Subject: Hexacopter for research customers

Hello,

We are a small machining workshop that builds flight-test craft to order for university research groups. We now need a hexacopter drone with landing gear, to carry their sensors and control experiments. We expect to make 25 a year, mostly one per customer.

The customers' control software is tuned for 960 mm between opposite rotors and 15 inch propellers, so both are fixed. They own six-cell, 10 Ah batteries of 175 x 65 x 58 mm and 1.35 kg, with XT90 plugs. The payload is 1 kg. Its frame bolts on with M3 screws, 158 mm apart fore and aft and 136 or 164 mm apart across, and it takes 5 V at 1.5 A. We need 15 minutes of hover with the payload and 20 without. Ready to fly with payload, the craft should stay under 7 kg, and full thrust should be at least twice its loaded weight.

Between sites it stands in a van bay 1.5 m long, 0.5 m wide and 0.5 m high. One person must be able to pack it for that without tools. For shipping it goes in a crate of the same floor size, but only 350 mm high inside; tools are fine there.

It flies outdoors in dry weather, from grass and tarmac, and must stand level landings at 0.5 m/s with the payload on. The pilot must be able to tell front from rear in the air.

Parts and labour should come to no more than 3,000 euros a craft. Two limits on our side: we have no dust extraction for cutting carbon laminate, and we can't pay for production moulds, only for a simple hand-loaded tool.

Regards,
Workshop manager

# The design

**1. What it must lift, and how hard it may land**

I budget 4.65 kg without payload, so 5.65 kg or 55 N loaded. The structure is checked for 60 N, which may all come on one foot. At the 6.26 kg estimated below it is 61 N, and the check must be repeated for that.

- Hover: the pack holds 22.2 V x 10 Ah = 222 Wh. Using 80%, 178 Wh, at an estimated 700 W gives 15 minutes.
- Landing: 0.5 x 5.65 kg x (0.5 m/s)² = 0.71 J, to be absorbed by the gear.

**2. Folding sideways, not down**

Open, the craft measures 1,341 mm across the side rotors and 1,212 mm fore and aft. The bay takes the first but not the second.

- Arms that fold down lose. From a pivot 42 mm out, 438 mm of arm would hang below the hub and 95 mm of craft stands above the arm axes: 533 mm, over the 500 mm limit.
- Arms that come off need tools or loose parts, and four plugs opened each time.

So the two side arms stay fixed, and the other four swing 57 degrees toward them. A full 60 degrees would bring the motors to 42 mm centres, and they are 46 mm across. With the propellers turned along their arms, the packed craft is 1,341 x 446 mm; the skids set the second figure.

**3. A hub of two sheets**

Two 2 mm aluminium plates, 208 mm square overall and 32 mm apart, carry everything. A milled hub of that envelope would start as 208 x 208 x 36 mm, or 4.2 kg of bar, most of it cut away; the cost aim rules it out. Carbon sheet would be lighter, but this workshop can't cut it.

Each side arm lies in two pairs of milled clamp halves, 55 mm apart. At 22 N of thrust the outer clamp carries 22 x 438 / 55 = 175 N and the inner one 153 N. No spacer stands near them, so their bolts draw them shut.

**4. Arms that pass their own plugs**

The arms are 25 x 1 mm tubes of aluminium 6061-T6. The supply and signal leads run inside, and their plug, 11.5 x 5.2 mm, must pass a 20 mm liner. A 16 mm tube with the same wall and liner leaves 11 mm, too little for the plug's diagonal.

At full thrust a side arm rises 22 x 383² x 438 / (3 x 70,000 x 5,438) = 1.2 mm, at 19 MPa. A 3 mm dowel at each end sets its roll. Both holes are drilled in one jig, so the rotor stands upright.

**5. A pivot with nothing through its middle**

Each folding tube is glued and dowelled into a milled socket that turns on two stainless bushes, one in each plate. No pin crosses the fork, so the leads run over the pivot's axis and only bend.

A printed clip catches the open arm. I estimate that it holds 0.8 N m, while rotor torque and side loads may reach 1.5 N m, so the clip alone won't do. An M4 thumb screw, 47 mm from the pivot, runs in an arc slot. It draws its collar into a seat 0.8 mm deep at either end; two turns back it out 1.4 mm and free the arm. A post stops the folded arm.

**6. Rotors**

Bought 320 KV outrunners drive the propellers directly. Their torque constant is 60 / (2 pi x 320) = 0.030 N m/A, so 17 A gives 0.5 N m against an estimated need of 0.45 N m at 22 N. A gearbox would add parts for nothing. Six rotors give 132 N, 2.2 times 60 N. The shaft runs in two 4 x 11 x 4 mm ball bearings. A circlip passes the thrust to the lower one. Along its axis that takes roughly a quarter of its 350 N static rating, or 88 N, against 22 N.

A milled base and cap clamp the tube, and a 2 mm plate carries the motor. The speed controller hangs under the mount, close to its motor. The two rear mounts are anodised orange and the other four black, for the pilot. The motors are ordered in black, because orange bells on all six would weaken that contrast.

**7. Skids as springs**

Each leg splays 14 degrees and ends in a nylon tee with a 10 x 1 mm skid. Rubber caps of 24 mm hold the tee 4.4 mm off the floor, and by estimate the skid bends that far at 197 N. Two skids then take 2 x 0.5 x 197 N x 0.0044 m = 0.87 J. Caps 1 mm smaller would leave 3.9 mm of stroke and 0.68 J, too little even at the budgeted mass. The worst bending is at the rear end of the sleeve: 87 N x 129.5 mm / 58 mm³ = 194 MPa, against a yield of about 240 MPa.

The same 197 N acts 77 mm outside the leg's pivot. The M3 lock screw, 33 mm from the pivot, takes 197 x 77 / 33 = 460 N. For the crate it is undone and the leg swings out 70 degrees, held by disc springs that press a friction pad.

**8. Battery below, compass above**

The pack slides into a printed box under the hub. On top, with the same legs, its 64 mm box would raise the 448 mm height to 512 mm, over the bay's 500 mm.

The receiver and its compass sit on the canopy. At the 6.26 kg estimated below, the two main leads carry 37 A in hover. They lie together in the hub and cross once, so that their fields largely cancel at the compass.

A distribution board feeds six arms through keyed plugs and 25 A fuses. The payload has its own 5 V converter, so a short there leaves the flight controller running. That controller stands on four silicone balls, tuned to an estimated 21 to 24 Hz; the rotors turn at about 62 Hz in hover.

**Making 25 a year**

- Flat plates: laser cut. Close holes are drilled in a jig and the lock seats milled.
- Tubes: sawn from stock and drilled in jigs.
- Clamps, sockets, mounts and leg brackets: milled. Bushes, spacers and propeller covers: turned. Leg knuckles: turned, then milled.
- Clips, tees, liners, socket panel, box, lid and canopy: printed in PA12 powder, which needs no mould.
- Skid caps: EPDM, in one hand-loaded mould.
- Distribution board: FR4, etched and fitted with its components.
- Bought: motors, propellers, controllers, avionics, connectors and fasteners.

**Putting it together**

1. Clinch the nuts into the bottom plate; screw on the leg brackets.
2. Lay in clamps, arms, lower bushes and clips.
3. Fit the top plate, upper bushes, bolts and lock screws.
4. Build each mount with its motor, push it on its tube, dowel and clamp it. Fit the controller and draw its leads through.
5. Fit radios, board, arm plugs and socket panel.
6. Hang the battery box and slide on its lid; add the legs.
7. Fit the dampers and flight controller, then canopy, propellers and battery.

For service, three screws and the satellite receiver's plug free the canopy, and two screws a propeller.

**Check against the brief**

- Rotor spacing and propellers: met, 960 mm and 15 inch.
- Battery and payload frame: met, with 66.6 x 60 mm inside the box for a pack of 65 x 58 mm, and M3 holes 158 mm by 136 and 164 mm apart. The payload must clear the thumb screws and the aerials, which hang to 167 mm above the floor, and keep its centre of mass under the hub's centre. Its screws may stand at most 3 mm above the bottom plate, because the folding arms pass over them.
- Payload supply, 5 V at 1.5 A: to be tested.
- Mass under 7 kg: met on paper. My estimate with every plate and tube in aluminium is 5.26 kg, not the budgeted 4.65 kg, so 6.26 kg loaded.
- Hover: missed at that mass. Power grows with mass to the power 1.5, so 15 minutes becomes about 13, and 20 becomes about 17. This is the price of not using carbon. To win the time back, 0.6 kg must come off: buy the arm tubes, legs and hub plates in carbon, cut, drilled and milled by the supplier, with glued nuts and studs in place of the clinched ones, and take what is still missing out of the milled parts. At 1.6 against 2.7 g/cm³, carbon saves about 0.4 of those pieces' 0.9 kg; whether the milled parts can spare the other 0.2 kg, and what all this adds to the cost, has to be worked out, and the hover time flown, since 4.65 kg leaves it no margin. The model that follows doesn't have this yet, and must have it before release.
- Thrust: to be tested. It comes to 132 N against 61 N, or 2.15 times, at the higher mass, but 22 N a rotor is an estimate and will fall as the battery runs down. At the budgeted 5.65 kg loaded it would be 2.4 times; if the test still shows under 2, stronger motors are needed.
- Van bay: met, 1,341 x 446 x 448 mm. No tool is needed. Nothing locks the propellers along their arms, so six hook-and-loop ties, not in the model yet, must go with the craft, to hold them there for the drive.
- Crate: met, 281 mm high against 350 mm, with the legs folded. The aerials are then the lowest point, so blocks in the crate carry the craft clear of them.
- Landing at 0.5 m/s: to be tested. At 6.26 kg the energy is 0.78 J, against the 0.87 J that the skids take before the tees touch the floor, but their stiffness is an estimate. That is with the rotors still carrying the weight; if they don't, 61 N x 0.0044 m adds 0.27 J and the tees strike, so the skids need more stroke, with their stress worked out again, before release. Watch the bottom plate at the leg brackets too.
- Dry weather, grass and tarmac: met, on grass shorter than the 167 mm under the aerials. The motors are open and nothing is sealed against rain.
- Front and rear: to be tested. Only the rear shows orange, and only on its two mounts. If that doesn't show in the air, the canopy's tail must be orange too.
- Cost: not costed; parts and labour must be added up against the 3,000 euros before release. Sheet plates, sawn tubes, printed plastics and bought rotors serve it.

Two more weak spots need testing. A side arm with about 0.28 kg at its tip should ring near 40 Hz, close to the rotors' 44 Hz at half of hover thrust. The compass may still be some 6 degrees out in hover. The carbon tubes must move that ringing clear of the speeds held in flight; the compass needs correcting for current, or a post, for which the bay leaves 52 mm.

design.py (build123d, millimetres) builds the pieces and their assembly, and ends with product, the parts list, where each made piece names the folder of its shop programs. Its other words: bodies: what moves as one, the first standing still; joins: how the copies of a body hold; joints: a tree, each at 0 in the pose drawn; after: joints that move first; holds_by: the pair that keeps a setting, or hand, or load; lifted: off the floor for this move; stops: copies that meet at the end of a range; followers: pushed along until they touch; cables: drawn only; order: each copy with the way it comes from, and how far; show: about six seconds of the product at work; comes_out: pulls right out; in_place: wound, tied or threaded where it sits; limbs: a latch, tab or flap that bends as part of its piece; yearly: how many are made in a year; spec: the ratings, loads, sizes and flows of such a product; drives: what moves each axis; tools: tool points with their payload; balances: it walks, flies, swims or balances. Part 1 of 3:

FILE: design.py
"""Folding research hexacopter: 960 mm between opposite rotors, 15 inch propellers, six-cell battery.

The nose is at +x. Hub pieces are drawn about the point where the six arm axes meet, arm pieces
with x running outward, and leg pieces about the leg's pivot.
"""
import math

from build123d import *


# ---- Screw holes
M25, M25_CLEAR = 2.5, 2.9
M3, M3_CLEAR = 3, 3.4
M4, M4_CLEAR, M4_PITCH = 4, 4.1, 0.7
INSERT_D, INSERT_L, INSERT_HOLE_L = 4, 5, 7  # brass heat-set insert M3
CLINCH_HOLE, CLINCH_D, CLINCH_H, CLINCH_SHANK_L, STUD_L = 4.2, 6.3, 1.5, 0.9, 8  # self-clinching nut and stud M3
PIN_D, PIN_L, PIN_SEAT, PIN_HOLE = 3, 6, 2.98, 3.05  # dowels that clock the arm tubes: pressed in their seats, free in the tubes
LEAD_IN, GLUE_PLAY = 0.4, 0.3

# ---- Rotors: bearing of the arm, sense of turning (+1 anticlockwise from above), bearing of the blades
ROTOR_R = 480
ROTORS = {1: (270, -1, 2), 2: (90, 1, 34), 3: (30, -1, 61), 4: (210, 1, 140), 5: (330, 1, 113), 6: (150, -1, 26)}
SIDE_ARMS = (1, 2)
FOLDING = {3: 1, 4: 1, 5: -1, 6: -1}  # the way each of the other arms folds, toward its side arm
REAR_ARMS = (4, 6)  # their mounts are orange
FOLD_ANGLE = 57
TUBE_D, TUBE_WALL, TUBE_MOUTH = 25, 1, 0.3
LINER_FLANGE_T, LINER_L, LINER_BORE = 1.5, 4, 20  # guards the leads at each mouth of an arm tube

# ---- Hub plates; outlines are a quarter each, (x, y, corner radius)
PLATE_T, PLATE_GAP = 2, 32
PLATE_IN, PLATE_OUT = PLATE_GAP / 2, PLATE_GAP / 2 + PLATE_T
PLATE_END = [(99, 20, 3), (104, 25, 2), (104, 35, 3), (88, 58, 5)]
BOTTOM_OUTLINE = [*PLATE_END, (88, 84, 4), (80, 90, 4), (60, 80, 5), (27, 98, 3), (22, 104, 2)]
TOP_OUTLINE = [*PLATE_END, (62, 76, 5), (38, 89, 4), (28, 104, 4)]
CENTRE_HOLE_D, TRIM_T, TRIM_LIP = 54, 1, 2.5  # with a rubber edge trim for the leads
SIDE_WINDOW = [(39, 54, 2), (54, 65, 2), (33, 79, 2), (24, 73, 2)]
RIM_SLOT_L, RIM_SLOT_W = 14, 5  # in the top plate, between the outer clamp's bolts
EAR_X, EAR_YS = 79, (68, 82)

# ---- Clamps of the side arms
CLAMP_W, CLAMP_T, CLAMP_BOLTS, CLAMP_SLIT = 40, 10, 32, 0.6
CLAMP_RS = (42, 97)
SIDE_ARM_ROOT = 35

# ---- Folding arms: pivot, socket, lock screw and clip
PIVOT_R, SPACER_D = 42, 6
BUSH_HOLE, BUSH_D, BUSH_L, BUSH_BORE, BUSH_EDGE, BUSH_FLANGE_D, BUSH_FLANGE_T = 6, 5.95, 2.1, 3.1, 0.3, 9, 1
SOCKET_FROM, SOCKET_SEAT, SOCKET_PIN_X, SOCKET_TO = 10, 13, 28, 48  # from the pivot; the seat is where the tube begins
SOCKET_H, SOCKET_W, SOCKET_PAD_W, SOCKET_BORE, SOCKET_LEAD_BORE = 31.9, 28, 18, 25.2, 21
SOCKET_RING_X, SOCKET_WAIST, SOCKET_LUG_W, SOCKET_FORK, SOCKET_FORK_R, SOCKET_INSIDE_R = 12, (23, 35), 10, 22, 4.5, 5.5
LOCK_EAR, LOCK_EAR_D, LOCK_THREAD_L = (44, 17), 8, 11  # the ear: from the pivot, on the side that the arm folds to
LOCK_SLOT_W, LOCK_SEAT_D, LOCK_SEAT_H = 4.5, 8.6, 0.8  # in the bottom plate
THUMB_L, THUMB_COLLAR_D, THUMB_H, THUMB_HEAD_D, THUMB_HEAD_H, THUMB_GROOVES = 10, 8, 9.5, 16, 3.5, 46  # knurled thumb screw M4, DIN 464
STOP_REACH = 66  # from the pivot to the post that stops the folded arm
CLIP_R, CLIP_W, CLIP_FRONT, CLIP_BACK, CLIP_SCREWS = 98, 14, 17.4, 30.5, (21, 27)
JAW_T, JAW_TAPER, JAW_PLAY, JAW_ROOT, JAW_LIP = 2.2, 1.7, 0.25, 13, 23  # root and lip: degrees from the closed side, and past the tube's widest line
JAW_R = TUBE_D / 2 + JAW_PLAY + JAW_T / 2

# ---- Motor mount, about the rotor axis and the arm axis
MOUNT_FROM, MOUNT_TO, SEAT_END, MOUNT_BORE, MOUNT_PIN_X = -70, -30, -29.5, 25.1, -66
TUBE_END = SEAT_END - LINER_FLANGE_T
MOUNT_DRAW = (MOUNT_BORE - TUBE_D) / 2  # the screws draw each half this far on to the tube
MOUNT_BOTTOM, MOUNT_SPLIT, MOUNT_SLIT, MOUNT_TOP = -15, 2, 0.5, 14
MOUNT_HALF_W, MOUNT_ROOF_W, MOUNT_LEDGE = 18, 22, 7
MOUNT_SCREW_XS, MOUNT_SCREW_Y = (-65.5, -34.5), 15
MOUNT_WAIST = [(-62, MOUNT_HALF_W, 1.5), (-59, 14.5, 2.6), (-56.5, 16.5, 1), (-43.5, 16.5, 1), (-41, 14.5, 2.6), (-38, MOUNT_HALF_W, 1.5)]
MOUNT_MID = (MOUNT_FROM + MOUNT_TO) / 2
TIE_RELIEF_L, TIE_RELIEF_H = 20, 1.3
CAP_SLOTS, CAP_SLOT_PITCH, CAP_SLOT_L, CAP_SLOT_W, CAP_SLOT_X = 4, 8, 15, 4.2, -51
CAP_SEAT_D, CAP_NOTCH_Y, CAP_NOTCH_L, CAP_NOTCH_R = 5.4, 11.5, 20, 3
TRAY_T, TRAY_WINDOW_D, TRAY_SCREWS, TRAY_END = 5, 35, 36, 23
TRAY_OUTLINE = [(-23, 22, 4), (-11, 22, 4), (-7, 24, 3), (7, 24, 3), (11, 22, 4), (22, 22, 4), (22, 13, 4), (TRAY_END, 10, 3)]
LUG_L, LUG_W, LUG_Y, LUG_BOTTOM = 4, 5, 5.2, -11
MOTOR_PLATE_T, MOTOR_PLATE_L, MOTOR_PLATE_R, MOTOR_RELIEF_D = 2, 43, 3.5, 9
PHASE_X, PHASE_D, PHASE_PITCH, PHASE_SLOT = -15, 2.8, 3.2, (5, 12)
ESC_PLATE_T, ESC_FROM, ESC_TO, ESC_W, ESC_H = 1, -97, -31, 24, 9
ESC_TIE_XS, TIE_W, TIE_T = (-45, -80), 2.5, 1
ESC_TOP = MOUNT_BOTTOM - ESC_PLATE_T
ESC_Z, BULLET_D, BULLET_L, BULLET_PITCH = ESC_TOP - ESC_H / 2, 4, 7, 8
SHRINK_WALL, SHRINK_L = 0.4, 9  # clear heat-shrink sleeve over each bullet plug

# ---- Motor 4114, over its mounting face; four M3 on a 25 mm circle, propeller seat with two M3 at 12 mm
MOTOR_Z = MOUNT_SPLIT + MOTOR_PLATE_T
MOTOR_D, MOTOR_H, MOTOR_BASE_D, MOTOR_BASE_T, MOTOR_PCD = 46, 29.5, 41, 4.5, 25
RING_FROM, RING_TO, RING_WALL, RIM_H = 8, 24, 1, 3
STATOR_D, STATOR_H, STATOR_Z, STATOR_YOKE_D, STATOR_TEETH, TOOTH_W = 41, 14, 8.5, 25, 24, 1.6
MAGNETS, AIR_GAP = 22, 0.3
SHAFT_D, BEARING_D, BEARING_H, BEARING_ZS, BEARING_TUBE_D = 4, 11, 4, (2, 18.5), 15  # 694ZZ
BELL_HUB_D, BELL_HUB_H, PROP_SCREWS = 19, 6, 12
BELL_SHOULDER_D, END_FLOAT = 6, 0.1  # the hub's shoulder over the upper bearing's inner ring

# ---- Propeller 15 x 5.5: rows of radius, leading edge, trailing edge, thickness, blade angle
PROP_HUB_D, PROP_HUB_H, PROP_COVER_D, PROP_COVER_T, PROP_COVER_EDGE, PROP_COVER_BORE = 19, 4, 26, 2.5, 0.8, 4.1
BLADE = [(5, 7.5, -7.5, 3.4, 0), (15, 8, -8, 3.4, 0), (28, 8.5, -8.5, 3.4, 7), (42, 12, -11.5, 3.2, 17), (56, 15.5, -17, 3, 21), (72, 17.5, -18.5, 2.8, 17.5),
         (100, 17.5, -16.5, 2.4, 12.5), (130, 16, -14, 2, 9.5), (160, 13, -11, 1.6, 8), (180, 9, -9.5, 1.3, 7), (190.5, 3, -8.5, 1, 6.5)]

# ---- Landing gear; a leg's z runs up along the leg from its pivot
LEG_Y, LEG_DROP, LEG_SPLAY, LEG_L, LEG_FOLD = 97, 32, 14, 318, 70
BRACKET_W, WEB_T, FOOT_T, FOOT_FROM, FOOT_TO, WEB_FROM = 24, 10, 8, -50.5, -15.5, -29  # y from the pivot
FOOT_SCREW_X, FOOT_SCREW_YS = 8.5, (-46, -19.5)
BRACE_FROM, BRACE_TO, BRACE_T, BRACE_RELIEF, LOCK_Z = -20, -45, 8, 2.5, -33
FORK_FLOOR, FORK_PLAY, FORK_FLATS, FORK_FLAT_Z = -8, 0.2, 22, -6
PAD_D, PAD_L, PAD_HOLE = 8, 10, 8.1  # the pivot's friction pad, a plain spacer that slides in the fork's front cheek
M4_WASHER, DISC_D, DISC_BORE, DISC_T, DISC_CONE, DISCS = (9, 4.3, 0.8), 8, 4.2, 0.4, 0.05, 2  # its nested disc springs, pressed from a cone of 0.2
COLLAR_D, COLLAR_FROM, COLLAR_TO, COLLAR_EDGE = 28, -11, -17, 0.5
PLUG_D, PLUG_TO, PLUG_LEAD_IN, PLUG_BORE_D, PLUG_BORE_L = 22.8, -47, 1, 16, 27
TEE_D, TEE_H, TEE_SEAT, TEE_FOOT_W, TEE_ARM_D, TEE_L, TEE_BOLT_Z, TEE_FLATS = 29.5, 31, 9, 17, 15.2, 104, 23, 29
TEE_FOOT_DROP = 3.2  # the flats for the skid's bolt end here, well inside the tee's arms
TEE_RIB_T, TEE_RIB_H = 7, 19  # stands in the leg and takes the bolt's squeeze
SLEEVE_D, SLEEVE_WALL, SLEEVE_L = 13, 1.4, 202
SKID_D, SKID_WALL, SKID_L, SKID_SHIFT = 10, 1, 436, -25
# The caps hold the tee 4.4 off the floor. The skid springs through that at 197 N, enough for a landing at 0.5 m/s with payload.
SKID_CAP_D, SKID_CAP_L, SKID_CAP_END, SKID_CAP_BORE = 24, 34, 5, 9.5
SKID_CAP = [(0, 0, 0), (7.5, 0, 2), (9.7, 4, 3), (10, 8, 0.8), (8, 8.5, 0.6), (8, 11, 0.6), (SKID_CAP_D / 2, 11.8, 1), (SKID_CAP_D / 2, 23.2, 1),
            (8, 24, 0.6), (8, 26.5, 0.6), (10.3, 27, 0.8), (9.7, 31, 3), (7.5, SKID_CAP_L, 1), (0, SKID_CAP_L, 0)]
SKID_TIE_XS = (-103, 128)
ARM_Z = SKID_CAP_D / 2 + LEG_L * math.cos(math.radians(LEG_SPLAY)) + LEG_DROP

# ---- Canopy: corners of its facets on the right side; the left side mirrors them
CANOPY_WALL, CANOPY_BLEND, CANOPY_RIM, CANOPY_TOP = 1.5, 3, 25, 82
REAR_POST, FRONT_POST, POST_L = (-78, 0), (78, 54), 20  # the front ones stand on studs that are flush under the top plate
REAR_SEAT, FRONT_SEAT = PLATE_OUT + PLATE_GAP + CANOPY_WALL, PLATE_OUT + POST_L + CANOPY_WALL
TAIL, RIM_REAR, RIM_MID, RIM_FRONT, RIM_NOSE = [(x, y, CANOPY_RIM) for x, y in ((-120, -38), (-60, -96), (59, -91), (114, -43), (139, -8))]
TAIL_PEAK, TAIL_INNER, NOTCH_FOOT = (-100, -36, 69), (-103, -30, 66), (-91, -13, CANOPY_RIM)
SHOULDER_REAR, SHOULDER_MID, SHOULDER_FRONT = (-64, -74, 62), (5, -66, 71), (40, -76, 52)
TOP_REAR, TOP_FRONT, BROW, NOSE = (-16, -25, CANOPY_TOP), (51, -20, CANOPY_TOP), (95, -37, 60), (124, -11, 47)
VALLEY_REAR, VALLEY_FRONT = (-86, -14, REAR_SEAT), (-65, -12, REAR_SEAT)
POCKET_INNER, POCKET_FRONT, POCKET_BACK, POCKET_OUTER = [(x, y, FRONT_SEAT) for x, y in ((80, -40), (106, -40), (67, -51), (59, -77))]
POCKET_TOP, POCKET_SIDE = (65, -40, 67), (44, -57, 63)
VENTS, VENT_X, VENT_Z, VENT_STEP, VENT_L, VENT_W, VENT_ANGLE = 3, -28.5, 44.5, (7.3, 2.2), 21, 2.6, -41
GROMMET_X, GROMMET_HOLE, GROMMET_D, GROMMET_BORE, GROMMET_LIP, GROMMET_SLIT = -41, 10, 13, 5, 1.8, 0.2  # the hole passes a signal plug
GPS_X, GPS_D, GPS_H, GPS_LEAD_Z, GPS_TAIL = 19, 50, 13, 4.5, 13
GPS_SEAM_Z, GPS_SEAM_W, GPS_PANEL_AT, GPS_PANEL_R = 4.3, 0.6, (-23, 24), 18  # the seam round its rim, and that of the panel in each rear flank

BOX_L, BOX_W, BOX_H, BOX_WALL, BOX_BOSS_H, BOX_BOSS_D = 190, 90, 64, 2, 4.5, 10
BOX_SCREWS, BOX_HEAD_D, BOX_HEAD_H = (75, 19), 6.4, 2
BOX_GROOVE, BOX_STEP, BOX_BEAD, LID_H, LID_WALL, HOOK_H, LID_PLAY = 48.5, 3.9, 2.1, 11, 1.5, 3, 0.3  # groove: under the roof
BOX_HOLE_X, BOX_HOLE_Z, BOX_HOLE_D = -71, 36.5, 4
BOX_TOP = -PLATE_OUT - BOX_BOSS_H
BATTERY, BATTERY_PLAY, BALANCE_SOCKET = (175, 65, 58), 0.8, (6, 18, 5)
BATTERY_STOP_W, BATTERY_STOP_H, LID_GUIDE_H = 15, 12, 3
TAPPING_D, TAPPING_L, TAPPING_PILOT = 2.9, 9.5, 2.3  # the lid's two screws
LID_SCREWS = [(-(BOX_L + BATTERY[0]) / 4, side * BATTERY[1] / 2) for side in (1, -1)]
STRAP_W, STRAP_T, STRAP_LOOP = 25, 1.2, [(-80, -BOX_H, 15), (-112, -95, 8), (-127, -83, 15), (-126, -29, 25), (-110, 0, 18)]
BATTERY_Z = BOX_TOP - BOX_H + BOX_WALL + BATTERY[2] / 2

# ---- Aerials: they hang from the box's left wall, clear of the plates and under the battery
TELEMETRY_AERIAL, CONTROL_AERIAL = (8, 135), (6, 100)  # diameter, length
AERIALS = [(TELEMETRY_AERIAL, 45, 0), (CONTROL_AERIAL, -40, 0), (CONTROL_AERIAL, 80, 45)]  # each with its x and its forward lean
AERIAL_Y, AERIAL_Z, HOLDER_L, HOLDER_WALL, HOLDER_LEAD_HOLE = 50, -28, 14, 1.5, 4

# ---- Avionics
STACK = 50  # square of M3 screws through the board and the lower damper plate
BOARD_L, BOARD_W, BOARD_T, BOARD_R, BOARD_HOLE_D, BOARD_POST_L = 84, 78, 1.6, 4, 3.2, 10
BATTERY_PAD_X, BATTERY_LEAD_HOLE, SIGNAL_LEAD_HOLE = 5.5, 3.8, 0.9  # 10 and 24 AWG
PAIR_PITCH, PAIR_CROSS_Y, PAIR_CROSS_W = 5.5, 2.5, 8  # the battery's two leads in the hub: one over the other, then side by side where they cross
BOARD_PLUG_X, BOARD_PLUG_YS, AUX_PAD, AUX_PITCH = -37, (-10, 8), (-20, -4), 2.54
MR30_Y, MR30_PITCH = 31.5, 16.6  # the arms' sockets stand three in a row at each side of the board
MR30_POLES, MR30_PIN_D, MR30_HOLE, MR30_BACK, MR30_SHOULDER, MR30_MOUTH = 3.5, 1.6, 1.9, 4, 8, 14  # AMASS MR30; the last three from the row of pins
MR30_W, MR30_H, MR30_WALL, MR30_PLUG_L = 11.5, 5.2, 0.6, 16
LEAD_Y, LEAD_PITCH, LEAD_RISE_R = 4.5, 2, 17  # an arm's three leads: beside its axis at the tip, from one to the next, where they rise in the hub
HARNESS_TIE_Y, HARNESS_W, HARNESS_H, HARNESS_LOOP_Y = 51, 21, 2.4, 77
STANDOFF_L = 12
DAMPER_D, DAMPER_H, DAMPER_WALL, DAMPER_HOLE, DAMPER_LIP_D, DAMPER_LIP_H, DAMPER_GRID = 11, 8, 0.7, 6, 9, 1.2, (48, 34)
FC_X, FC, FC_PLATE_T, FC_PLATE_W, FC_WINDOW, FC_WINDOW_PITCH = 12, (84, 44, 12), 1.5, 66, (26, 18), 38
TAPE, TAPE_PITCH = (8, 38, 2), 35  # three strips of foam tape, between the dampers' lips
FC_PORT_XS, FC_PORT_Y, FC_PLUG, FC_PORT_H = (-16, -1, 14), 15, (8.8, 3.2, 5.7), 4  # JST GH, six poles
RECEIVER_X, RECEIVER, RADIO_X, RADIO = -60, (20, 46, 9), 57.5, (28, 53, 10)
BUZZER_AT, BUZZER_D, BUZZER_H = (60, 44), 22, 7
PANEL_X, PANEL_L, PANEL_W, PANEL_T, PANEL_PLAY, PANEL_SCREW_Y = 93, 10, 32, 3, 0.2, 10
XT90, XT90_AT, XT90_PINS, XT90_DEEP, XT90_GRIP = (20, 10, 21), (89, -7, -3.5), 11, 10, 0.04  # length, width, height of an XT90 socket
BUTTON_D, BUTTON_L, BUTTON_Y, BUTTON_Z, BUTTON_POCKET = 8, 9, 7, 0, 13
AUX_PLUG, AUX_PLUG_AT = (6, 12, 4), (-36, -52, -30)
BOARD_Z = PLATE_OUT + BOARD_POST_L
BOARD_TOP = BOARD_Z + BOARD_T
DAMPER_Z = BOARD_TOP + STANDOFF_L + FC_PLATE_T
FC_PLATE_Z = DAMPER_Z + DAMPER_H
FC_Z = FC_PLATE_Z + FC_PLATE_T + TAPE[2]

UP, DOWN = (Align.CENTER, Align.CENTER, Align.MIN), (Align.CENTER, Align.CENTER, Align.MAX)


def turned(x, y, angle):
    """The point (x, y) turned anticlockwise about the origin."""
    c, s = math.cos(math.radians(angle)), math.sin(math.radians(angle))
    return x * c - y * s, x * s + y * c


def fourfold(x, y):
    return [(x, y), (-x, y), (-x, -y), (x, -y)]


def both_sides(half):
    """Corners on the +y side, completed by their mirror images."""
    return [*half, *[(x, -y, r) for x, y, r in reversed(half)]]


def all_round(quarter):
    return both_sides([*quarter, *[(-x, y, r) for x, y, r in reversed(quarter)]])


def outline(corners):
    """A face through corners (x, y, radius), each rounded by its radius."""
    area = sum(a[0] * b[1] - b[0] * a[1] for a, b in zip(corners, [*corners[1:], corners[0]]))
    with BuildSketch() as sketch:
        Polygon(*[(x, y) for x, y, _ in (corners if area > 0 else corners[::-1])], align=None)
        for x, y, radius in corners:
            if radius:
                fillet(sketch.vertices().sort_by_distance((x, y, 0))[0], radius)
    return sketch.sketch


# ---- Places of the hub's screws
PIVOTS = fourfold(*turned(PIVOT_R, 0, 30))
STOPS = fourfold(*(a + b for a, b in zip(PIVOTS[0], turned(STOP_REACH, (TUBE_D + SPACER_D) / 2, 30 + FOLD_ANGLE))))
LOCK_SEATS = [p for fold in (0, FOLD_ANGLE) for p in fourfold(*(a + b for a, b in zip(PIVOTS[0], turned(*LOCK_EAR, 30 + fold))))]  # arms open, then folded
BOX_POSTS = fourfold(*BOX_SCREWS)
CLIP_HOLES = [turned(CLIP_R, -sense * y, ROTORS[n][0]) for n, sense in FOLDING.items() for y in CLIP_SCREWS]
CLAMP_HOLES = [p for r in CLAMP_RS for p in fourfold(CLAMP_BOLTS / 2, r)]
FOOT_HOLES = [p for y in FOOT_SCREW_YS for p in fourfold(FOOT_SCREW_X, LEG_Y + y)]
STACK_HOLES = fourfold(STACK / 2, STACK / 2)
DAMPER_HOLES = [(FC_X + x, y) for x, y in fourfold(DAMPER_GRID[0] / 2, DAMPER_GRID[1] / 2)]
FRONT_POSTS = [FRONT_POST, (FRONT_POST[0], -FRONT_POST[1])]
PANEL_HOLES = [(PANEL_X, side * PANEL_SCREW_Y) for side in (1, -1)]
HARNESS_TIE_HOLES = fourfold((HARNESS_W + TIE_T) / 2, HARNESS_TIE_Y)
MOUNT_HOLES = [(x, side * MOUNT_SCREW_Y) for x in MOUNT_SCREW_XS for side in (1, -1)]
TRAY_HOLES = fourfold(TRAY_SCREWS / 2, TRAY_SCREWS / 2)
MOTOR_HOLES = fourfold(*turned(MOTOR_PCD / 2, 0, 45))
PROP_HOLES = [(PROP_SCREWS / 2, 0), (-PROP_SCREWS / 2, 0)]


# ---- Hub

BOTTOM_CLINCHED, TOP_CLINCHED = {CLINCH_HOLE: FOOT_HOLES}, {M3: FRONT_POSTS}  # holes for self-clinching nuts and studs, by their diameter


def hub_plate(quarter, own_holes, clinched):
    with BuildPart() as plate:
        with BuildSketch():
            add(outline(all_round(quarter)))
            Circle(CENTRE_HOLE_D / 2, mode=Mode.SUBTRACT)
            for sx, sy in fourfold(1, 1):
                add(outline([(sx * x, sy * y, r) for x, y, r in SIDE_WINDOW]), mode=Mode.SUBTRACT)
            with Locations(*BOX_POSTS, *CLIP_HOLES, *CLAMP_HOLES, *own_holes):
                Circle(M3_CLEAR / 2, mode=Mode.SUBTRACT)
        extrude(amount=PLATE_T)
        for d, spots in {**clinched, BUSH_HOLE: PIVOTS}.items():
            with Locations(*spots):
                Hole(d / 2)
    return plate.part


def make_bottom_plate():
    """Each arm's lock screw runs in a slot about its pivot; its collar drops into a seat at either end."""
    reach, bearing = math.hypot(*LOCK_EAR), 30 + math.degrees(math.atan2(LOCK_EAR[1], LOCK_EAR[0]))
    with BuildPart() as plate:
        add(hub_plate(BOTTOM_OUTLINE, [p for y in EAR_YS for p in fourfold(EAR_X, y)], BOTTOM_CLINCHED))
        with BuildSketch():
            with BuildLine(mode=Mode.PRIVATE):
                swing = CenterArc(PIVOTS[0], reach, bearing, FOLD_ANGLE)
            SlotArc(swing, LOCK_SLOT_W)
            mirror(about=Plane.YZ)
            mirror(about=Plane.XZ)
        extrude(amount=PLATE_T, both=True, mode=Mode.SUBTRACT)
        with Locations(*LOCK_SEATS):
            Cylinder(LOCK_SEAT_D / 2, LOCK_SEAT_H, align=UP, mode=Mode.SUBTRACT)
    return plate.part


def make_top_plate():
    with BuildPart() as plate:
        add(hub_plate(TOP_OUTLINE, [*STACK_HOLES, REAR_POST, *STOPS, *PANEL_HOLES, *HARNESS_TIE_HOLES], TOP_CLINCHED))
        with BuildSketch():
            with GridLocations(0, 2 * CLAMP_RS[1], 1, 2):
                SlotOverall(RIM_SLOT_L, RIM_SLOT_W)
        extrude(amount=PLATE_T, mode=Mode.SUBTRACT)
    return plate.part


def clamp_section():
    with BuildSketch() as section:
        add(outline([(CLAMP_W / 2, CLAMP_SLIT / 2, 0.5), (CLAMP_W / 2, PLATE_IN, 0.5), (-CLAMP_W / 2, PLATE_IN, 0.5), (-CLAMP_W / 2, CLAMP_SLIT / 2, 0.5)]))
        Circle(TUBE_D / 2, mode=Mode.SUBTRACT)
        fillet(section.vertices().filter_by(lambda v: abs(v.X) < TUBE_D / 2 + 0.1), LEAD_IN)
    return section.sketch


def make_tube_clamp():
    """Half a clamp; the tube runs along z. No spacer stands between the plates near it, so its bolts draw it shut."""
    with BuildPart() as clamp:
        extrude(clamp_section(), amount=CLAMP_T / 2, both=True)
        with BuildSketch(Plane.XZ):
            with GridLocations(CLAMP_BOLTS, 0, 2, 1):
                Circle(M3_CLEAR / 2)
            Circle(PIN_SEAT / 2)
        extrude(amount=PLATE_IN, both=True, mode=Mode.SUBTRACT)
    return clamp.part


SPACER_THREAD_L, SPACER_DRILL_L, SPACER_DRILL_D = 8, 11, 2.5


def make_hub_spacer():
    """Tapped M3 at both ends."""
    with BuildPart() as spacer:
        Cylinder(SPACER_D / 2, PLATE_GAP, align=UP)
        chamfer(spacer.edges().filter_by(GeomType.CIRCLE), LEAD_IN)
        for end in (Plane.XY, Plane.YX.offset(-PLATE_GAP)):
            with Locations(end):
                Cylinder(M3 / 2, SPACER_THREAD_L, align=UP, mode=Mode.SUBTRACT)
                Cylinder(SPACER_DRILL_D / 2, SPACER_DRILL_L, align=UP, mode=Mode.SUBTRACT)
    return spacer.part


def socket_outline():
    """From above: the pivot's lug, a ring at each end of the waist, and the ear; the shoulders lie at 45 degrees."""
    lug, pad, ring, inside = SOCKET_LUG_W / 2, SOCKET_PAD_W / 2, SOCKET_W / 2, SOCKET_INSIDE_R
    ear, (start, end) = LOCK_EAR_D / 2, SOCKET_WAIST
    side = [(-lug, lug, lug - 0.5), (SOCKET_RING_X - ring + lug, lug, inside), (SOCKET_RING_X, ring, 2), (start - ring + pad, ring, 2), (start, pad, inside), (end, pad, inside)]
    return outline([*side, (LOCK_EAR[0] - ear, ring, inside), (LOCK_EAR[0] - ear, LOCK_EAR[1] + ear, ear - 0.2), (SOCKET_TO, LOCK_EAR[1] + ear, ear - 0.2),
                    (SOCKET_TO, -ring, 3), (end + ring - pad, -ring, 2), *[(x, -y, r) for x, y, r in reversed(side)]])


def make_arm_socket():
    """Root of a folding arm, about its pivot; but for the dowel's hole, in one wall only, it is the same either way up. The lock screw draws it flat on to the bottom plate.
    No pin passes through the fork: the leads cross the pivot's axis there, so that folding only bends them."""
    with BuildPart() as socket:
        extrude(socket_outline(), amount=SOCKET_H / 2, both=True)
        with BuildSketch(Plane.XY.offset(SOCKET_FORK / 2), Plane.XY.offset(-SOCKET_H / 2)):  # ledges beside the pads
            with Locations((0, -SOCKET_PAD_W / 2)):
                Rectangle(SOCKET_TO, SOCKET_W, align=(Align.MIN, Align.MAX))
            with Locations((0, SOCKET_PAD_W / 2)):
                Rectangle(SOCKET_PIN_X, SOCKET_W, align=(Align.MIN, Align.MIN))
        extrude(amount=(SOCKET_H - SOCKET_FORK) / 2, mode=Mode.SUBTRACT)
        pads = socket.faces().sort_by(Axis.Z)
        chamfer(pads[0].edges() + pads[-1].edges(), LEAD_IN)
        with BuildSketch(Plane.XZ):
            RectangleRounded(2 * SOCKET_FROM, SOCKET_FORK, SOCKET_FORK_R)
        extrude(amount=SOCKET_W, both=True, mode=Mode.SUBTRACT)
        with Locations(Plane.YZ.offset(SOCKET_TO)):
            CounterSinkHole(SOCKET_BORE / 2, SOCKET_BORE / 2 + LEAD_IN, SOCKET_TO - SOCKET_SEAT + LINER_FLANGE_T, 90)
            Hole(SOCKET_LEAD_BORE / 2, SOCKET_TO - SOCKET_FROM + SOCKET_FORK_R)
        Hole(M3 / 2)
        with Locations(LOCK_EAR):
            Hole((M4 - M4_PITCH) / 2)
        with Locations((*LOCK_EAR, SOCKET_H / 2), (*LOCK_EAR, LOCK_THREAD_L - SOCKET_H / 2)):
            Cylinder(M4 / 2, LOCK_THREAD_L, align=DOWN, mode=Mode.SUBTRACT)
        with Locations((SOCKET_PIN_X, 0)):
            Cylinder(PIN_SEAT / 2, SOCKET_H, align=UP, mode=Mode.SUBTRACT)
    return socket.part


def make_pivot_bush():
    """Screwed to the socket's lug, it turns in the plate; z = 0 is its face on the lug."""
    with BuildPart() as bush:
        Cylinder(BUSH_D / 2, BUSH_L, align=UP)
        chamfer(bush.edges().sort_by(Axis.Z)[0], BUSH_EDGE)
        with Locations((0, 0, BUSH_L)):
            Cylinder(BUSH_FLANGE_D / 2, BUSH_FLANGE_T, align=UP)
        Hole(BUSH_BORE / 2)
    return bush.part


def make_arm_clip():
    """Stops a folding arm when open and keeps it there until its lock screw is tight. The tube runs along x and snaps in from +y between two beaded jaws."""
    r = TUBE_D / 2
    with BuildPart() as clip:
        with BuildSketch(Plane.YZ):
            with Locations((-CLIP_BACK, 0)):
                RectangleRounded(CLIP_BACK - CLIP_FRONT, PLATE_GAP, 1, align=(Align.MIN, Align.CENTER))
            Rectangle(CLIP_BACK, 2 * turned(JAW_R, 0, JAW_ROOT)[1], align=(Align.MAX, Align.CENTER))
            with BuildLine():
                CenterArc((0, 0), JAW_R, 90 - JAW_LIP, 180 + 2 * JAW_LIP)
            trace(line_width=JAW_T)
            with BuildLine():  # the jaws thicken toward their roots
                CenterArc((-JAW_TAPER, 0), JAW_R, 90, 180)
            trace(line_width=JAW_T - 0.1)
            with GridLocations(0, 2 * JAW_PLAY, 1, 2):  # the tube bears on the back and the beads only
                Circle(r, mode=Mode.SUBTRACT)
            with Locations(*[turned(JAW_R, 0, side * (90 - JAW_LIP)) for side in (1, -1)]):
                Circle(JAW_R - r)
            with Locations((-sum(CLIP_SCREWS) / 2, 0)):
                RectangleRounded(7, 13, 2, mode=Mode.SUBTRACT)
        extrude(amount=CLIP_W / 2, both=True)
        with Locations(Plane.XY.offset(PLATE_IN), Plane.XY.rotated((0, 180, 0)).offset(PLATE_IN)):
            with Locations(*[(0, -y) for y in CLIP_SCREWS]):
                Hole(INSERT_D / 2, INSERT_HOLE_L)
    return clip.part


def make_socket_panel():
    """Slides in between the plates and is screwed to the upper one; carries the battery socket and the safety button."""
    with BuildPart() as panel:
        with Locations((0, 0, PLATE_IN)):
            Box(PANEL_L, PANEL_W, PLATE_GAP - PANEL_PLAY, align=DOWN)
        chamfer(panel.faces().sort_by(Axis.X)[0].edges(), LEAD_IN)
        with BuildSketch(Plane.YZ):
            with Locations(XT90_AT[1:]):
                RectangleRounded(XT90[1] + GLUE_PLAY, XT90[2] + GLUE_PLAY, 1)
            with Locations((BUTTON_Y, BUTTON_Z)):
                Circle((BUTTON_D + GLUE_PLAY) / 2)
        extrude(amount=PANEL_L, both=True, mode=Mode.SUBTRACT)
        with BuildSketch(Plane.YZ.offset(PANEL_L / 2 - PANEL_T)):
            with Locations((BUTTON_Y, XT90_AT[2])):
                RectangleRounded(BUTTON_POCKET, XT90[2], 2)
        extrude(amount=-PANEL_L, mode=Mode.SUBTRACT)
        with Locations(*[(x - PANEL_X, y, PLATE_IN) for x, y in PANEL_HOLES]):
            Hole(INSERT_D / 2, INSERT_HOLE_L)
    return panel.part


# ---- Tubes, each along x

SIDE_ARM_L = ROTOR_R + TUBE_END - SIDE_ARM_ROOT
FOLDING_ARM_L = ROTOR_R + TUBE_END - PIVOT_R - SOCKET_SEAT
LEG_TUBE_L = LEG_L + COLLAR_TO - TEE_SEAT
# An arm's two dowel holes are drilled in one jig, so the rotor's axis stands upright; they go through both walls, for a drift.
SIDE_ARM_HOLES = [(CLAMP_RS[0] - SIDE_ARM_ROOT, PIN_HOLE), (SIDE_ARM_L + MOUNT_PIN_X - TUBE_END, PIN_HOLE)]
FOLDING_ARM_HOLES = [(SOCKET_PIN_X - SOCKET_SEAT, PIN_HOLE), (FOLDING_ARM_L + MOUNT_PIN_X - TUBE_END, PIN_HOLE)]
LEG_HOLES = [(COLLAR_TO - LOCK_Z, M3_CLEAR), (LEG_L + COLLAR_TO - TEE_BOLT_Z, M3_CLEAR)]
SLEEVE_HOLES = [(SLEEVE_L / 2, M25_CLEAR)]
SKID_HOLES = [(SKID_L / 2 - SKID_SHIFT, M25_CLEAR)]


def tube(diameter, wall, length, cross_holes=(), mouth=0):
    """mouth: the chamfer inside both ends."""
    with BuildPart() as piece:
        with BuildSketch(Plane.YZ):
            Circle(diameter / 2)
            Circle(diameter / 2 - wall, mode=Mode.SUBTRACT)
        extrude(amount=length)
        if mouth:
            chamfer(piece.edges().filter_by(GeomType.CIRCLE).group_by(SortBy.RADIUS)[0], mouth)
        for x, d in cross_holes:
            with Locations((x, 0)):
                Hole(d / 2)
    return piece.part


def make_side_arm():
    return tube(TUBE_D, TUBE_WALL, SIDE_ARM_L, SIDE_ARM_HOLES, TUBE_MOUTH)


def make_folding_arm():
    return tube(TUBE_D, TUBE_WALL, FOLDING_ARM_L, FOLDING_ARM_HOLES, TUBE_MOUTH)


def make_tube_liner():
    """Its flange lies on the tube's end, at z = 0."""
    with BuildPart() as liner:
        Cylinder((TUBE_D - GLUE_PLAY) / 2, LINER_FLANGE_T, align=UP)
        Cylinder((TUBE_D - GLUE_PLAY) / 2 - TUBE_WALL, LINER_L, align=DOWN)
        Hole(LINER_BORE / 2)
        bore = liner.edges().filter_by(GeomType.CIRCLE).group_by(SortBy.RADIUS)[0].sort_by(Axis.Z)
        fillet(bore[-1], 1.2)
        fillet(bore[0], 0.5)
    return liner.part


def make_leg():
    return tube(TUBE_D, TUBE_WALL, LEG_TUBE_L, LEG_HOLES)


def make_skid_sleeve():
    return tube(SLEEVE_D, SLEEVE_WALL, SLEEVE_L, SLEEVE_HOLES)


def make_skid():
    return tube(SKID_D, SKID_WALL, SKID_L, SKID_HOLES)


# ---- Motor mount

def mount_base_outline():
    return outline(both_sides([(MOUNT_FROM, MOUNT_HALF_W, 3), *MOUNT_WAIST, (MOUNT_TO + 1.5, MOUNT_HALF_W, 3), *TRAY_OUTLINE]))


def mount_cap_outline():
    return outline(both_sides([(MOUNT_FROM, MOUNT_HALF_W, 3), *MOUNT_WAIST, (MOUNT_TO, MOUNT_HALF_W, 3)]))


def mount_lugs():
    with BuildSketch() as lugs:
        with Locations((TRAY_END - LUG_L / 2, LUG_Y), (TRAY_END - LUG_L / 2, -LUG_Y)):
            RectangleRounded(LUG_L, LUG_W, 1)
    return lugs.sketch


def make_mount_base():
    """Cradle for the tube's end and tray for the motor. The tube's liner butts on the tray; its mouth stays open under it."""
    tray_bottom = MOUNT_SPLIT - TRAY_T
    with BuildPart() as base:
        with BuildSketch(Plane.XY.offset(MOUNT_BOTTOM)):
            add(mount_base_outline())
        extrude(amount=MOUNT_SPLIT - MOUNT_BOTTOM)
        with Locations((MOUNT_TO, 0, tray_bottom)):
            Box(2 * TRAY_SCREWS, 2 * TRAY_SCREWS, -MOUNT_BOTTOM, align=(Align.MIN, Align.CENTER, Align.MAX), mode=Mode.SUBTRACT)
        with BuildSketch(Plane.XY.offset(LUG_BOTTOM)):
            add(mount_lugs())
        extrude(amount=tray_bottom - LUG_BOTTOM)
        with Locations((MOUNT_MID, 0, MOUNT_BOTTOM)):
            Box(TIE_RELIEF_L, 2 * MOUNT_HALF_W, TIE_RELIEF_H, align=UP, mode=Mode.SUBTRACT)
        with Locations(Plane.ZY.offset(-MOUNT_FROM).shift_origin((MOUNT_FROM, 0, MOUNT_DRAW))):
            CounterSinkHole(MOUNT_BORE / 2, MOUNT_BORE / 2 + LEAD_IN, SEAT_END - MOUNT_FROM, 90)
        with Locations((MOUNT_PIN_X, 0)):
            Hole(PIN_SEAT / 2)
        with Locations((0, 0, MOUNT_SPLIT)):
            Hole(TRAY_WINDOW_D / 2)
            with Locations(*MOUNT_HOLES, *TRAY_HOLES):
                Hole(M25 / 2)
    return base.part


def cap_pockets():
    """Seats for the four screw heads, and the notch in each flank."""
    with BuildSketch() as pockets:
        for x, y in MOUNT_HOLES:
            with Locations((x, y + math.copysign(3, y))):
                SlotCenterToCenter(6, CAP_SEAT_D, rotation=90)
        for side in (1, -1):
            edge = side * (MOUNT_HALF_W + 1)
            add(outline([(MOUNT_MID - CAP_NOTCH_L / 2, edge, 0), (MOUNT_MID, side * CAP_NOTCH_Y, CAP_NOTCH_R), (MOUNT_MID + CAP_NOTCH_L / 2, edge, 0)]))
    return pockets.sketch


def cap_slots():
    with BuildSketch() as slots:
        with Locations((CAP_SLOT_X, 0)):
            with GridLocations(CAP_SLOT_PITCH, 0, CAP_SLOTS, 1):
                SlotOverall(CAP_SLOT_L, CAP_SLOT_W, rotation=90)
    return slots.sketch


def make_mount_cap():
    bottom, roof = MOUNT_SPLIT + MOUNT_SLIT, MOUNT_ROOF_W / 2
    with BuildPart() as cap:
        with BuildSketch(Plane.XY.offset(bottom)):
            add(mount_cap_outline())
        extrude(amount=MOUNT_TOP - bottom)
        with BuildSketch(Plane.YZ):  # flanks at 45 degrees
            Polygon((-roof - MOUNT_TOP, 0), (roof + MOUNT_TOP, 0), (roof, MOUNT_TOP), (-roof, MOUNT_TOP), align=None)
            with Locations((0, -MOUNT_DRAW)):
                Circle(MOUNT_BORE / 2, mode=Mode.SUBTRACT)
        extrude(amount=MOUNT_FROM, mode=Mode.INTERSECT)
        with BuildSketch(Plane.XY.offset(MOUNT_LEDGE)):
            add(cap_pockets())
        extrude(amount=MOUNT_TOP, mode=Mode.SUBTRACT)
        extrude(cap_slots(), amount=MOUNT_TOP, mode=Mode.SUBTRACT)
        with Locations(*MOUNT_HOLES):
            Hole(M25_CLEAR / 2)
    return cap.part


def make_motor_plate():
    with BuildPart() as plate:
        with BuildSketch():
            RectangleRounded(MOTOR_PLATE_L, MOTOR_PLATE_L, MOTOR_PLATE_R)
            Circle(MOTOR_RELIEF_D / 2, mode=Mode.SUBTRACT)
            with Locations((PHASE_X, 0)):
                RectangleRounded(*PHASE_SLOT, 2, mode=Mode.SUBTRACT)
            with Locations(*MOTOR_HOLES):
                Circle(M3_CLEAR / 2, mode=Mode.SUBTRACT)
            with Locations(*TRAY_HOLES):
                Circle(M25_CLEAR / 2, mode=Mode.SUBTRACT)
        extrude(amount=MOTOR_PLATE_T)
    return plate.part


def make_controller_plate():
    """Screwed under the mount; the cable ties pass round it clear of its ears."""
    ears = [corner for x in MOUNT_SCREW_XS for corner in ((x - 4, ESC_W / 2, 1), (x - 4, MOUNT_HALF_W + 0.5, 3), (x + 4, MOUNT_HALF_W + 0.5, 3), (x + 4, ESC_W / 2, 1))]
    with BuildPart() as plate:
        with BuildSketch():
            add(outline(both_sides([(ESC_FROM, ESC_W / 2, 3), *ears[:-1]])))
            with Locations(*MOUNT_HOLES):
                Circle(M25_CLEAR / 2, mode=Mode.SUBTRACT)
        extrude(amount=ESC_PLATE_T)
    return plate.part


def make_propeller_cover():
    with BuildPart() as cover:
        Cylinder(PROP_COVER_D / 2, PROP_COVER_T, align=UP)
        chamfer(cover.edges().sort_by(Axis.Z)[-1], PROP_COVER_EDGE)
        Hole(PROP_COVER_BORE / 2)
        with Locations(*PROP_HOLES):
            Hole(M3_CLEAR / 2)
    return cover.part


# ---- Landing gear

def bracket_outline():
    """Web of the leg bracket in the plane of the leg, about the pivot. The brace stops the leg when down, the tongue's nose when folded."""
    top, r, folded = LEG_DROP - PLATE_OUT, TUBE_D / 2, LEG_SPLAY + LEG_FOLD
    along = lambda y, z, radius: (*turned(y, z, LEG_SPLAY), radius)
    sin, cos = math.sin(math.radians(folded)), math.cos(math.radians(folded))
    tongue = -FORK_FLOOR - 0.5
    nose = (-FORK_FLOOR - tongue * math.cos(math.radians(LEG_FOLD))) / math.sin(math.radians(LEG_FOLD))
    return outline([(FOOT_FROM, top, 1), (FOOT_FROM, top - FOOT_T, 1), (WEB_FROM, top - FOOT_T, 6), along(-r - BRACE_T, BRACE_TO, 3), along(-r, BRACE_TO, 1),
                    along(-r, BRACE_FROM - BRACE_RELIEF, 1), along(-r - BRACE_RELIEF - 0.5, BRACE_FROM + 1, 2.7), along(-r - BRACE_RELIEF - 0.5, -tongue, 2.7),
                    along(nose, -tongue, tongue), ((top * cos - FORK_FLOOR) / sin, top, 1)])


def make_leg_bracket():
    top = LEG_DROP - PLATE_OUT
    with BuildPart() as bracket:
        with BuildSketch(Plane.YZ):
            add(bracket_outline())
        extrude(amount=BRACKET_W / 2, both=True)
        with BuildSketch(Plane.YZ.offset(WEB_T / 2), Plane.YZ.offset(-BRACKET_W / 2)):  # all but the foot is thinned to the web
            Rectangle(3 * FOOT_FROM, 3 * FOOT_FROM)
            with Locations((FOOT_TO, top - FOOT_T)):
                Rectangle(-FOOT_FROM, 2 * FOOT_T, align=(Align.MAX, Align.MIN), mode=Mode.SUBTRACT)
        extrude(amount=(BRACKET_W - WEB_T) / 2, mode=Mode.SUBTRACT)
        with Locations(Plane.YZ):
            Hole(M4_CLEAR / 2)
        with Locations(*[(side * FOOT_SCREW_X, y, top) for side in (1, -1) for y in FOOT_SCREW_YS]):
            Hole(M3_CLEAR / 2, FOOT_T)
        with Locations(Rot(LEG_SPLAY, 0, 0) * Pos(0, 0, LOCK_Z) * Rot(-90, 0, 0)):
            Hole(M3 / 2, TUBE_D + BRACE_T)
    return bracket.part


def make_leg_knuckle():
    """Domed fork with a collar and a plug that is glued into the leg. The pad in its front cheek presses the bracket on its rear one."""
    r = TUBE_D / 2
    with BuildPart() as knuckle:
        with BuildSketch(Plane.XZ):
            with BuildLine():
                Polyline((0, r), (0, PLUG_TO + PLUG_BORE_L), (PLUG_BORE_D / 2, PLUG_TO + PLUG_BORE_L), (PLUG_BORE_D / 2, PLUG_TO), (PLUG_D / 2 - PLUG_LEAD_IN, PLUG_TO),
                         (PLUG_D / 2, PLUG_TO + PLUG_LEAD_IN), (PLUG_D / 2, COLLAR_TO), (COLLAR_D / 2 - COLLAR_EDGE, COLLAR_TO), (COLLAR_D / 2, COLLAR_TO + COLLAR_EDGE),
                         (COLLAR_D / 2, COLLAR_FROM - COLLAR_EDGE), (COLLAR_D / 2 - COLLAR_EDGE, COLLAR_FROM), (r, COLLAR_FROM), (r, 0))
                CenterArc((0, 0), r, 0, 90)
            make_face()
        revolve(axis=Axis.Z)
        with Locations((FORK_PLAY / 2, 0, FORK_FLOOR)):
            Box(WEB_T + FORK_PLAY, COLLAR_D, TUBE_D, align=UP, mode=Mode.SUBTRACT)
        with Locations((FORK_FLATS / 2 + 2, 0, FORK_FLAT_Z), (-FORK_FLATS / 2 - 2, 0, FORK_FLAT_Z)):
            Box(4, COLLAR_D, TUBE_D, align=UP, mode=Mode.SUBTRACT)
        with Locations(Plane.YZ):
            Hole(M4_CLEAR / 2)
            Cylinder(PAD_HOLE / 2, r, align=UP, mode=Mode.SUBTRACT)
        with Locations(Plane.XZ.shift_origin((0, 0, LOCK_Z))):
            Hole(M3_CLEAR / 2)
    return knuckle.part


def make_tee():
    """Joins leg (along z) and skid (along x)."""
    foot, bore = TEE_FOOT_W / 2, (TUBE_D + GLUE_PLAY) / 2
    with BuildPart() as tee:
        with Locations((0, 0, -TEE_FOOT_DROP)):
            Cylinder(TEE_D / 2, TEE_H + TEE_FOOT_DROP, align=UP)
        with BuildSketch(Plane.YZ):
            add(outline([(-foot, -TEE_FOOT_DROP, 0.5), (foot, -TEE_FOOT_DROP, 0.5), (foot, 3, 2), (TEE_FLATS / 2, TEE_SEAT + 1, 3), (TEE_FLATS / 2, TEE_H, 0),
                         (-TEE_FLATS / 2, TEE_H, 0), (-TEE_FLATS / 2, TEE_SEAT + 1, 3), (-foot, 3, 2)]))
        extrude(amount=TEE_D, both=True, mode=Mode.INTERSECT)
        Cylinder(TEE_ARM_D / 2, TEE_L, rotation=(0, 90, 0))
        with Locations((0, 0, TEE_H)):
            CounterSinkHole(bore, bore + LEAD_IN, TEE_H - TEE_SEAT, 90)
        with BuildSketch(Plane.XY.offset(TEE_SEAT)):
            Circle((TUBE_D - GLUE_PLAY) / 2 - TUBE_WALL)
            Rectangle(TEE_RIB_T, TUBE_D, mode=Mode.INTERSECT)
        extrude(amount=TEE_RIB_H)
        chamfer(tee.faces().filter_by(Plane.XY).sort_by_distance((0, 0, TEE_SEAT + TEE_RIB_H))[0].edges(), LEAD_IN)
        with Locations(Plane.YZ):
            Hole((SLEEVE_D + GLUE_PLAY) / 2)
        with Locations(Plane.XZ):
            Hole(M25_CLEAR / 2)
            with Locations((0, TEE_BOLT_Z)):
                Hole(M3_CLEAR / 2)
    return tee.part


def skid_cap_blank():
    with BuildPart() as blank:
        with BuildSketch(Plane.XZ):
            add(outline(SKID_CAP))
        revolve(axis=Axis.Z)
    return blank.part


def make_skid_cap():
    with BuildPart() as cap:
        add(skid_cap_blank())
        with Locations((0, 0, SKID_CAP_L)):
            Hole(SKID_CAP_BORE / 2, SKID_CAP_L - SKID_CAP_END)
    return cap.part


# ---- Canopy

def left(corner):
    return corner[0], -corner[1], corner[2]


def facet(a, b, c):
    """The plane through three corners, facing up and out."""
    normal = (Vector(b) - Vector(a)).cross(Vector(c) - Vector(a))
    return Plane(origin=a, z_dir=normal if normal.Z > 0 else -normal)


def facets(*corners):
    """The planes through each three corners, and their mirror images on the left."""
    return [facet(*three) for three in corners] + [facet(*map(left, three)) for three in corners]


def canopy_recess(planes, inset):
    with BuildPart() as recess:
        Box(400, 400, 300)
        for plane in planes:
            split(bisect_by=plane.offset(-inset), keep=Keep.TOP)
    return recess.part


RAMP = facet(TOP_REAR, left(TOP_REAR), VALLEY_FRONT)
RAMP_RISE = (CANOPY_TOP - REAR_SEAT) / (TOP_REAR[0] - VALLEY_FRONT[0])
GROMMET_AT = Location(Plane(origin=(GROMMET_X, 0, REAR_SEAT + (GROMMET_X - VALLEY_FRONT[0]) * RAMP_RISE), x_dir=(0, 1, 0), z_dir=RAMP.z_dir))


def canopy_body(inset):
    """The solid under the canopy's facets, moved in by inset."""
    hull = [Plane.XY.offset(CANOPY_TOP), facet(TOP_FRONT, left(TOP_FRONT), NOSE), facet(NOSE, left(NOSE), RIM_NOSE),
            *facets((RIM_REAR, RIM_MID, SHOULDER_MID), (TAIL, RIM_REAR, SHOULDER_REAR), (TAIL, TAIL_PEAK, TAIL_INNER),
                    (SHOULDER_REAR, SHOULDER_MID, TOP_REAR), (SHOULDER_MID, SHOULDER_FRONT, TOP_FRONT), (BROW, RIM_FRONT, RIM_NOSE))]
    notch = [facet(NOTCH_FOOT, left(NOTCH_FOOT), VALLEY_REAR), *facets((TAIL, TAIL_INNER, NOTCH_FOOT))]
    valley = [Plane.XY.offset(REAR_SEAT), RAMP, *facets((TAIL_PEAK, TOP_REAR, VALLEY_REAR))]
    wall, cheek = facets((POCKET_INNER, POCKET_FRONT, BROW)), facets((RIM_MID, RIM_FRONT, POCKET_OUTER))
    back, flank = facets((POCKET_INNER, POCKET_BACK, POCKET_TOP)), facets((POCKET_BACK, POCKET_OUTER, POCKET_SIDE))
    recesses = [notch, valley, *zip(wall, cheek), *[(Plane.XY.offset(FRONT_SEAT), *sides) for sides in zip(wall, back, flank)]]
    cutters = [canopy_recess(planes, inset) for planes in recesses]
    with BuildPart() as body:
        with Locations((0, 0, CANOPY_RIM - inset)):
            Box(320, 240, CANOPY_TOP, align=UP)
        for plane in hull:
            split(bisect_by=plane.offset(-inset), keep=Keep.BOTTOM)
        fillet(body.edges() - body.faces().sort_by(Axis.Z)[0].edges(), CANOPY_BLEND - inset)
        for cutter in cutters:
            add(cutter, mode=Mode.SUBTRACT)
    return body.part


def make_canopy():
    outer, inner = canopy_body(0), canopy_body(CANOPY_WALL)
    with BuildPart() as canopy:
        add(outer)
        add(inner, mode=Mode.SUBTRACT)
        with BuildSketch(Plane.XZ):
            with Locations(*[(VENT_X + k * VENT_STEP[0], VENT_Z + k * VENT_STEP[1]) for k in range(VENTS)]):
                SlotOverall(VENT_L, VENT_W, rotation=VENT_ANGLE)
        extrude(amount=-RIM_REAR[1], both=True, mode=Mode.SUBTRACT)
        with Locations((*REAR_POST, REAR_SEAT), *[(x, y, FRONT_SEAT) for x, y in FRONT_POSTS]):
            Hole(M3_CLEAR / 2 + 0.2, 2 * CANOPY_WALL)
        with Locations(GROMMET_AT):
            Hole(GROMMET_HOLE / 2, 2 * CANOPY_WALL)
    return canopy.part


# ---- Battery box; z = 0 is the top of its roof

def across(half):
    """A section from its right half, (y, z) each."""
    return outline([*[(y, z, 0) for y, z in half], *[(-y, z, 0) for y, z in reversed(half)]])


def aerial_place(x, lean):
    """The top of an aerial, which points down its z."""
    return Pos(x, AERIAL_Y, AERIAL_Z) * Rot(0, -lean, 0)

def aerial_holder(d):
    r = (d + GLUE_PLAY) / 2
    with BuildPart() as holder:
        with BuildSketch(Plane.XY.offset(HOLDER_WALL)):
            Circle(r + HOLDER_WALL)
            Rectangle(2 * (r + HOLDER_WALL), AERIAL_Y, align=(Align.CENTER, Align.MAX))
            with Locations((0, BOX_W / 2 - BOX_WALL - AERIAL_Y)):
                Rectangle(AERIAL_Y, AERIAL_Y, align=(Align.CENTER, Align.MAX), mode=Mode.SUBTRACT)
        extrude(amount=-HOLDER_L - HOLDER_WALL)
        with Locations(Plane.YX.offset(HOLDER_L)):
            CounterSinkHole(r, r + LEAD_IN, HOLDER_L, 90)
        Hole(HOLDER_LEAD_HOLE / 2)
    return holder.part


def strap_notch():
    """Lets the strap bear on the battery's front face."""
    with BuildSketch() as notch:
        with Locations((BOX_L / 2, 0)):
            RectangleRounded(BOX_L - BATTERY[0], STRAP_W + 2, 0.8)
    return notch.sketch


def make_battery_box():
    """The battery slides in from the front, between four ribs that also brace the walls, up to a stop in each rear corner."""
    side, neck, catch, floor = BOX_W / 2, BOX_W / 2 - BOX_STEP, LID_H - HOOK_H - BOX_H, BOX_WALL - BOX_H
    rib, foot = side - BOX_WALL - BATTERY[1] / 2 - BATTERY_PLAY, floor + LID_PLAY
    holders = [aerial_place(x, lean) * aerial_holder(d) for (d, _), x, lean in AERIALS]
    with BuildPart() as box:
        with BuildSketch(Plane.YZ):
            add(across([(side - 1, 0), (side, -1), (side, -BOX_GROOVE), (neck, -BOX_GROOVE), (neck, catch), (neck + BOX_BEAD, catch), (neck + BOX_BEAD, catch - 2), (neck, foot),
                        (neck - BOX_WALL, foot), (neck - BOX_WALL, BOX_WALL - BOX_GROOVE), (side - BOX_WALL, 2 * BOX_WALL - BOX_GROOVE), (side - BOX_WALL, -BOX_WALL)]))
        extrude(amount=BOX_L / 2, both=True)
        with Locations(*fourfold(BOX_SCREWS[0], side - BOX_WALL - rib / 2)):
            Box(BOX_WALL, rib, BOX_GROOVE, align=DOWN)
        with Locations(*[(x, math.copysign(neck - BATTERY_STOP_W / 2, y), floor) for x, y in LID_SCREWS]):
            Box((BOX_L - BATTERY[0]) / 2, BATTERY_STOP_W, BATTERY_STOP_H, align=UP)
        with Locations(*[(x, y, floor) for x, y in LID_SCREWS]):
            Cylinder(TAPPING_PILOT / 2, TAPPING_L, align=UP, mode=Mode.SUBTRACT)
        with Locations(*BOX_POSTS):
            Cylinder(BOX_BOSS_D / 2, BOX_BOSS_H, align=UP)
        with Locations(Plane.YX.offset(BOX_WALL)):
            with Locations(*[(y, x) for x, y in BOX_POSTS]):
                CounterBoreHole(M3_CLEAR / 2, BOX_HEAD_D / 2, BOX_HEAD_H)
        add(holders)
        extrude(strap_notch(), amount=-BOX_WALL, mode=Mode.SUBTRACT)
        with Locations(Plane.XZ.shift_origin((BOX_HOLE_X, 0, -BOX_HOLE_Z))):
            Hole(BOX_HOLE_D / 2)
    return box.part


def make_box_lid():
    """The battery's floor. It slides on from the front, each wall of the box between a hook and a guide, and is screwed to the battery's stops."""
    side, top, floor = BOX_W / 2, LID_H - BOX_H, BOX_WALL - BOX_H
    inner, hook = side - LID_WALL, side - BOX_STEP + LID_PLAY
    with BuildPart() as lid:
        with BuildSketch(Plane.YZ):
            add(across([(side - 1, -BOX_H), (side, 1 - BOX_H), (side, top), (inner, top), (hook, top - 1.5), (hook, top - HOOK_H), (inner, top - HOOK_H), (inner, floor)]))
        extrude(amount=BOX_L / 2, both=True)
        with BuildSketch(Plane.XY.offset(floor)):
            with Locations(*[((BOX_L - BATTERY[0]) / 4, hand * (side - BOX_STEP - BOX_WALL - LID_PLAY - LID_WALL / 2)) for hand in (1, -1)]):
                SlotOverall((BOX_L + BATTERY[0]) / 2 - 2 * LID_PLAY, LID_WALL)
        extrude(amount=LID_GUIDE_H)
        extrude(strap_notch(), amount=-BOX_H, mode=Mode.SUBTRACT)
        with Locations(*LID_SCREWS):
            Cylinder(M3_CLEAR / 2, BOX_H, align=DOWN, mode=Mode.SUBTRACT)
    return lid.part


# ---- Avionics

def board_side(n):
    """Arm n's socket: the turn about z that brings the left side of the board to it, and its place in that row, -1, 0 or 1."""
    bearing = ROTORS[n][0]
    return 180 * (bearing // 180), (90 - bearing % 180) // 60


def socket_pin(n, pole):
    """Pole 1 is the supply, 0 the throttle signal and -1 ground."""
    turn, place = board_side(n)
    return turned(place * MR30_PITCH + pole * MR30_POLES, MR30_Y, turn)


def make_distribution_board():
    with BuildPart() as board:
        with BuildSketch():
            RectangleRounded(BOARD_L, BOARD_W, BOARD_R)
            with Locations(*STACK_HOLES):
                Circle(BOARD_HOLE_D / 2, mode=Mode.SUBTRACT)
            with GridLocations(2 * BATTERY_PAD_X, 0, 2, 1):
                Circle(BATTERY_LEAD_HOLE / 2, mode=Mode.SUBTRACT)
            with Locations(*[socket_pin(n, pole) for n in ROTORS for pole in (1, 0, -1)]):
                Circle(MR30_HOLE / 2, mode=Mode.SUBTRACT)
        extrude(amount=BOARD_T)
    return board.part


def make_damper_plate():
    """One under the damping balls and one over them; the key reaches the lower one's screws through the upper one."""
    with BuildPart() as plate:
        with BuildSketch():
            with Locations((FC_X, 0)):
                RectangleRounded(FC[0], FC_PLATE_W, 4)
                with GridLocations(FC_WINDOW_PITCH, 0, 2, 1):
                    RectangleRounded(*FC_WINDOW, 4, mode=Mode.SUBTRACT)
            with Locations(*STACK_HOLES):
                Circle(M3_CLEAR / 2, mode=Mode.SUBTRACT)
            with Locations(*DAMPER_HOLES):
                Circle(DAMPER_HOLE / 2, mode=Mode.SUBTRACT)
        extrude(amount=FC_PLATE_T)
    return plate.part
